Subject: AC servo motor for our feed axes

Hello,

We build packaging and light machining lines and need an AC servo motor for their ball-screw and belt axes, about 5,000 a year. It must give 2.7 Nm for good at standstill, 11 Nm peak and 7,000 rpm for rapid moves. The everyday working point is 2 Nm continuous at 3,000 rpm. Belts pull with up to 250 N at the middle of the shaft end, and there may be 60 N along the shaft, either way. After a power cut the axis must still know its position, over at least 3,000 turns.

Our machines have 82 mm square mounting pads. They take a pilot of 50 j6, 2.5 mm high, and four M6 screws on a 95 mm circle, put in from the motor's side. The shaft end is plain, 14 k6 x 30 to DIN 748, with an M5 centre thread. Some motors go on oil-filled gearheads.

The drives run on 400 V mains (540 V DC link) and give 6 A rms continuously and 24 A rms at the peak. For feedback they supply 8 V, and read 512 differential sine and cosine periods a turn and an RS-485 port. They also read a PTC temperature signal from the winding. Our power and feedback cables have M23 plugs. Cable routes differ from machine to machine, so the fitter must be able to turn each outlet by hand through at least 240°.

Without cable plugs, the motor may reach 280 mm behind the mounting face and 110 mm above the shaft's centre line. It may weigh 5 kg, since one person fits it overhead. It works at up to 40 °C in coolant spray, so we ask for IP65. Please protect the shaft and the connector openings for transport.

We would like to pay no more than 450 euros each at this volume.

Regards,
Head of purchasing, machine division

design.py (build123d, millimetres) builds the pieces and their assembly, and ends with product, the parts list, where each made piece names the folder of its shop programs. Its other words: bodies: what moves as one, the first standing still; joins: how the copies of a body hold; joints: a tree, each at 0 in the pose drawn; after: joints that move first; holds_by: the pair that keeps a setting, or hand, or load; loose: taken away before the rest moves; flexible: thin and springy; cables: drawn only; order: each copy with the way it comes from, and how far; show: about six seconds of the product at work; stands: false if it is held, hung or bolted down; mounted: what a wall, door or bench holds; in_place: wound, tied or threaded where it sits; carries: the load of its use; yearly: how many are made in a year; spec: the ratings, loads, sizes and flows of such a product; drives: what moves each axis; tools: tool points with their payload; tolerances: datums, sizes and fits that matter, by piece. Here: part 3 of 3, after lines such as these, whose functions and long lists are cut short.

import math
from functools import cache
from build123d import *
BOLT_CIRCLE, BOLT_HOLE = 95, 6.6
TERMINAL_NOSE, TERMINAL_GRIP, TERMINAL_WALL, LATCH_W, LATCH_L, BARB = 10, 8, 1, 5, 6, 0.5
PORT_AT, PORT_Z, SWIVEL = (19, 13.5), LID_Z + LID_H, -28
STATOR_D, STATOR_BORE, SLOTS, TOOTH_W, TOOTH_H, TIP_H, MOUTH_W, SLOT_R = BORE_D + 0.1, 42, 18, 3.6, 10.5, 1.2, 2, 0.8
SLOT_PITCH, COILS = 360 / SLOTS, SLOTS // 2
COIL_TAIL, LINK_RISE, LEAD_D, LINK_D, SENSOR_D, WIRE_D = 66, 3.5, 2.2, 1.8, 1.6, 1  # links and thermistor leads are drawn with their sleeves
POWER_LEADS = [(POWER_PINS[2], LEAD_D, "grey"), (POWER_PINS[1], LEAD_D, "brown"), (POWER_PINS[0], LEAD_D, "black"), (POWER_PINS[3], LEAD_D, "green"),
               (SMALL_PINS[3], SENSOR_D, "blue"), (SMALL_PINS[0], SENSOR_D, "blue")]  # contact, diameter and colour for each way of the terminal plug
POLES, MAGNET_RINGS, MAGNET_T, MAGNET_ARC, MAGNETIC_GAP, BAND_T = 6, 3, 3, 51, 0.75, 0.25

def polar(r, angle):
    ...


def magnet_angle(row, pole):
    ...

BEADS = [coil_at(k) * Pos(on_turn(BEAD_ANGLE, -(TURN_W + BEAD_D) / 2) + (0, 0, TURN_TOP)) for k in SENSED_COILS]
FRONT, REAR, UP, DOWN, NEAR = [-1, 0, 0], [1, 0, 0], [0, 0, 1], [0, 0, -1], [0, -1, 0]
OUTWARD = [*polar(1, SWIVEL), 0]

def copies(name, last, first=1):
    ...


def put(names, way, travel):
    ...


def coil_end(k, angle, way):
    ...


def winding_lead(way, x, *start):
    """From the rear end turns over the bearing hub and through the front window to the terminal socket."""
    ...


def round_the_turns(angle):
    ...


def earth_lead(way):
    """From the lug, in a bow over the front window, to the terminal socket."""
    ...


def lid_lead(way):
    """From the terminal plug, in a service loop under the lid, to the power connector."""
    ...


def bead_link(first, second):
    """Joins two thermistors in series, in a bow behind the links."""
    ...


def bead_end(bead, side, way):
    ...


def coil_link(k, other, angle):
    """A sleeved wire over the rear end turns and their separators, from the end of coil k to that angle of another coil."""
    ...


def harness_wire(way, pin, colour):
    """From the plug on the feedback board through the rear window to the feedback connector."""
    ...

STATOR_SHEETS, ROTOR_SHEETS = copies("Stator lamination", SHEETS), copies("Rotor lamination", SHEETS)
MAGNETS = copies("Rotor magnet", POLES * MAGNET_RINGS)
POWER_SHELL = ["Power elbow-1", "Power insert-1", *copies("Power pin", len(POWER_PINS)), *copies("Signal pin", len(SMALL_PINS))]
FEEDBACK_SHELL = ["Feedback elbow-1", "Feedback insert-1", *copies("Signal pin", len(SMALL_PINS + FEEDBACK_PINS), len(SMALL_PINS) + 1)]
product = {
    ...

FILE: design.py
    # Power rail: three phases from the drive's DC link of 300 to 700 V; 5.3 A rms, 24 A rms peak; 1.5 mm2 leads on the power connector's 2 mm pins,
    #   and through the 26 A terminal plug in the box.
    #   U (pin 1, black) feeds coils 1, 4, 7; V (pin 2, brown) coils 2, 5, 8; W (pin 3, grey) coils 3, 6, 9; the star point lies at the end of coil 8.
    #   U, V, W turn the shaft clockwise, seen on its end (IEC 60034-8), and the encoder then counts up. The fourth pin is earth, wired to its own lug.
    # Thermistors: three in series, sleeved all the way, on two small pins of the power connector, read by the drive (2.5 V, 1 mA).
    #   This version has no brake, so the brake's pins are empty.
    # Feedback rail: 8 V, 150 mA from the drive; the feedback board makes 5 V for the encoder and the line drivers.
    #   The harness carries 8 V, 0 V, sine, cosine, their two references, and an RS-485 pair for the absolute position and the motor's data.
    # The stop button belongs to the drive, which brakes and then takes the torque off. There is no fan.
    "cables": [
        winding_lead(0, -9.5, coil_end(2, 10, (-0.2, 0, 1))),
        winding_lead(1, -3, coil_end(1, 33, UP)),
        winding_lead(2, 3, coil_end(0, 58, UP)),
        earth_lead(3),
        winding_lead(4, 7, bead_end(2, 1, (0, 0.5, 1))),
        winding_lead(5, 10.5, bead_end(0, -1, (1, 1, 2)), *[round_the_turns(angle) for angle in (0, 25, 50)]),
        bead_link(0, 1),
        bead_link(1, 2),
        *[lid_lead(way) for way in range(len(POWER_LEADS))],
        *[coil_link(k, k + 3, 26) for k in range(COILS - 3)],
        *[coil_link(k, COILS - 2, COIL_TAIL) for k in (COILS - 3, COILS - 1)],
        *[harness_wire(way, *wire) for way, wire in enumerate(((3, "red"), (4, "blue"), (2, "white"), (5, "brown"), (6, "orange"), (7, "black"), (8, "grey"), (0, "yellow")))],
    ],
    "order": [
        {"put": ["Stator housing-1"]},
        {"group": "stator", "steps": [
            {"put": STATOR_SHEETS[:1]},
            *[put(sheet, REAR, 5) for sheet in STATOR_SHEETS[1:]],
            put(copies("Slot liner", SLOTS), REAR, 90),
            # The inserter draws each phase in together with its wedges; here the wedges go first
            put(copies("Slot wedge", SLOTS), REAR, 90),
            *[{"put": copies("Stator coil", COILS)[phase::3], "in_place": "wound"} for phase in range(3)],
            put(copies("Phase separator", COILS), FRONT, 15),
            put(copies("Phase separator", 2 * COILS, COILS + 1), REAR, 15),
            put(copies("Thermistor", len(BEADS)), REAR, 15),
            {"put": copies("Lacing", 2), "in_place": "tied"},
            {"put": copies("End turn tape", 2), "in_place": "wound"}]},
        put("@stator", REAR, 125),  # into the housing at 190 C, leads uppermost
        {"group": "flange", "steps": [
            {"put": ["Front flange-1"]},
            put(copies("Tie bush", 4), REAR, 10),
            put("Shaft seal-1", FRONT, 15),
            put("Wave spring-1", REAR, 20),
            put("Spigot O-ring-1", REAR, 20)]},
        put("@flange", FRONT, 25),
        {"group": "rotor", "steps": [
            {"put": ["Shaft-1"]},
            *[put(name, REAR, 150) for name in ("Balance ring-1", *ROTOR_SHEETS, "Balance ring-2")],
            *[put(name, [0, *polar(1, magnet_angle(*divmod(k, POLES)))], 15) for k, name in enumerate(MAGNETS)],
            {"put": ["Rotor band-1"], "in_place": "wound"},
            put(["Front bearing inner-1", "Front bearing outer-1"], FRONT, 60),
            put("Bearing retainer-1", REAR, 45),
            put(["Rear bearing inner-1", "Rear bearing outer-1"], REAR, 40),
            put("Circlip-1", REAR, 30),
            # The shield goes on in the open: a gripper holds the retainer by its flats until the nest has it
            put("Rear shield-1", REAR, 50),
            put(copies("Retainer screw", 3), REAR, 90),
            put("Spigot O-ring-2", FRONT, 180)]},
        put("@rotor", REAR, 190),  # on a guide; the winding's leads are led through the window over the last 40
        put(copies("Tie screw", 4), REAR, 160),
        {"group": "board", "steps": [{"put": ["Feedback board-1"]}, put("Scanner header-1", FRONT, 10), put("Harness socket-1", REAR, 10)]},
        {"group": "encoder", "steps": [
            {"put": ["Encoder case-1", "Encoder hub-1", "Code disc-1", "Encoder scanner-1", "Encoder socket-1", "Multiturn stage-1"]},
            put("Encoder flexure-1", FRONT, 15),
            put(copies("Flexure screw", 2), FRONT, 15),
            put("@board", REAR, 10),
            put(copies("Board screw", 3), REAR, 15)]},
        put("@encoder", REAR, 70),
        put("Encoder screw-1", REAR, 60),
        put(copies("Post screw", 2), REAR, 75),
        put("Earth lug-1", UP, 15),
        put("Earth washer-1", UP, 15),
        put("Earth screw-1", UP, 20),
        put("Terminal socket-1", UP, 15),  # the contacts of the winding's leads and the earth lead are latched into it above the open box
        put("Terminal screw-1", UP, 20),
        # The lid is wired and tested on the bench, with a plug on each connector's leads
        {"group": "lid", "steps": [
            {"put": ["Box lid-1"]},
            put(copies("Connector O-ring", 2), UP, 10),
            # Base, clip and elbow come as one unit, whose elbow is turned to uncover each screw; here they go on singly
            put(copies("Connector base", 2), UP, 10),
            put(copies("Connector screw", 8), UP, 20),
            put(copies("Lead grommet", 2), DOWN, 15),
            put(copies("Neck O-ring", 2), UP, 10),
            put(copies("Connector clip", 2), UP, 10),
            put(FEEDBACK_SHELL, UP, 15),
            put(POWER_SHELL, UP, 40),
            *[step for k in (1, 2) for step in ({"group": f"hood {k}", "steps": [{"put": [f"Connector hood-{k}"]}, put(f"Hood O-ring-{k}", DOWN, 35)]}, put(f"@hood {k}", UP, 35))],
            put(copies("Hood screw", 2), UP, 35),
            put("Lid gasket-1", DOWN, 10)]},
        # With the lid held above the box, its power plug goes in, and its harness plug is dropped through the rear window
        {"put": ["Terminal plug-1"], "path": [[TERMINAL_NOSE + 1, 0, 0], [0, 0, 15]]},
        put("@lid", UP, 20),
        put(copies("Lid screw", 4), UP, 15),
        put("Harness plug-1", REAR, 25),
        {"group": "cover", "steps": [{"put": ["Encoder cover-1"]}, put("Cover gasket-1", FRONT, 10)]},
        put("@cover", REAR, 15),
        put(copies("Cover screw", 4), REAR, 20),
        put("Nameplate-1", NEAR, 10),
        put("Warning label-1", UP, 10),
        put("Shaft cap-1", FRONT, 40),
        put(copies("Connector cap", 2), OUTWARD, 30),
    ],
    "show": [
        {"move": {"shaft cap off": 45, "power cap off": 30, "feedback cap off": 30}, "seconds": 1},
        {"move": {"power swivel": -90 - SWIVEL, "feedback swivel": -90 - SWIVEL}, "seconds": 1},
        {"move": {"shaft": 1080}, "seconds": 2},
        {"move": {"shaft": 990}, "seconds": 0.5},
        {"move": {"shaft": 0}, "seconds": 1.5},
    ],
    "carries": [{"on": ["Shaft-1"], "newtons": 250}],
    "stands": False,
    "mounted": ["Front flange-1"],
    "spec": {"grams": 4200, "volts": 400, "ip": 65, "mates": [["Front flange-1", f"PCD {BOLT_CIRCLE}"]], "loads": [{"joint": "shaft", "newton_metres": 11}]},
}
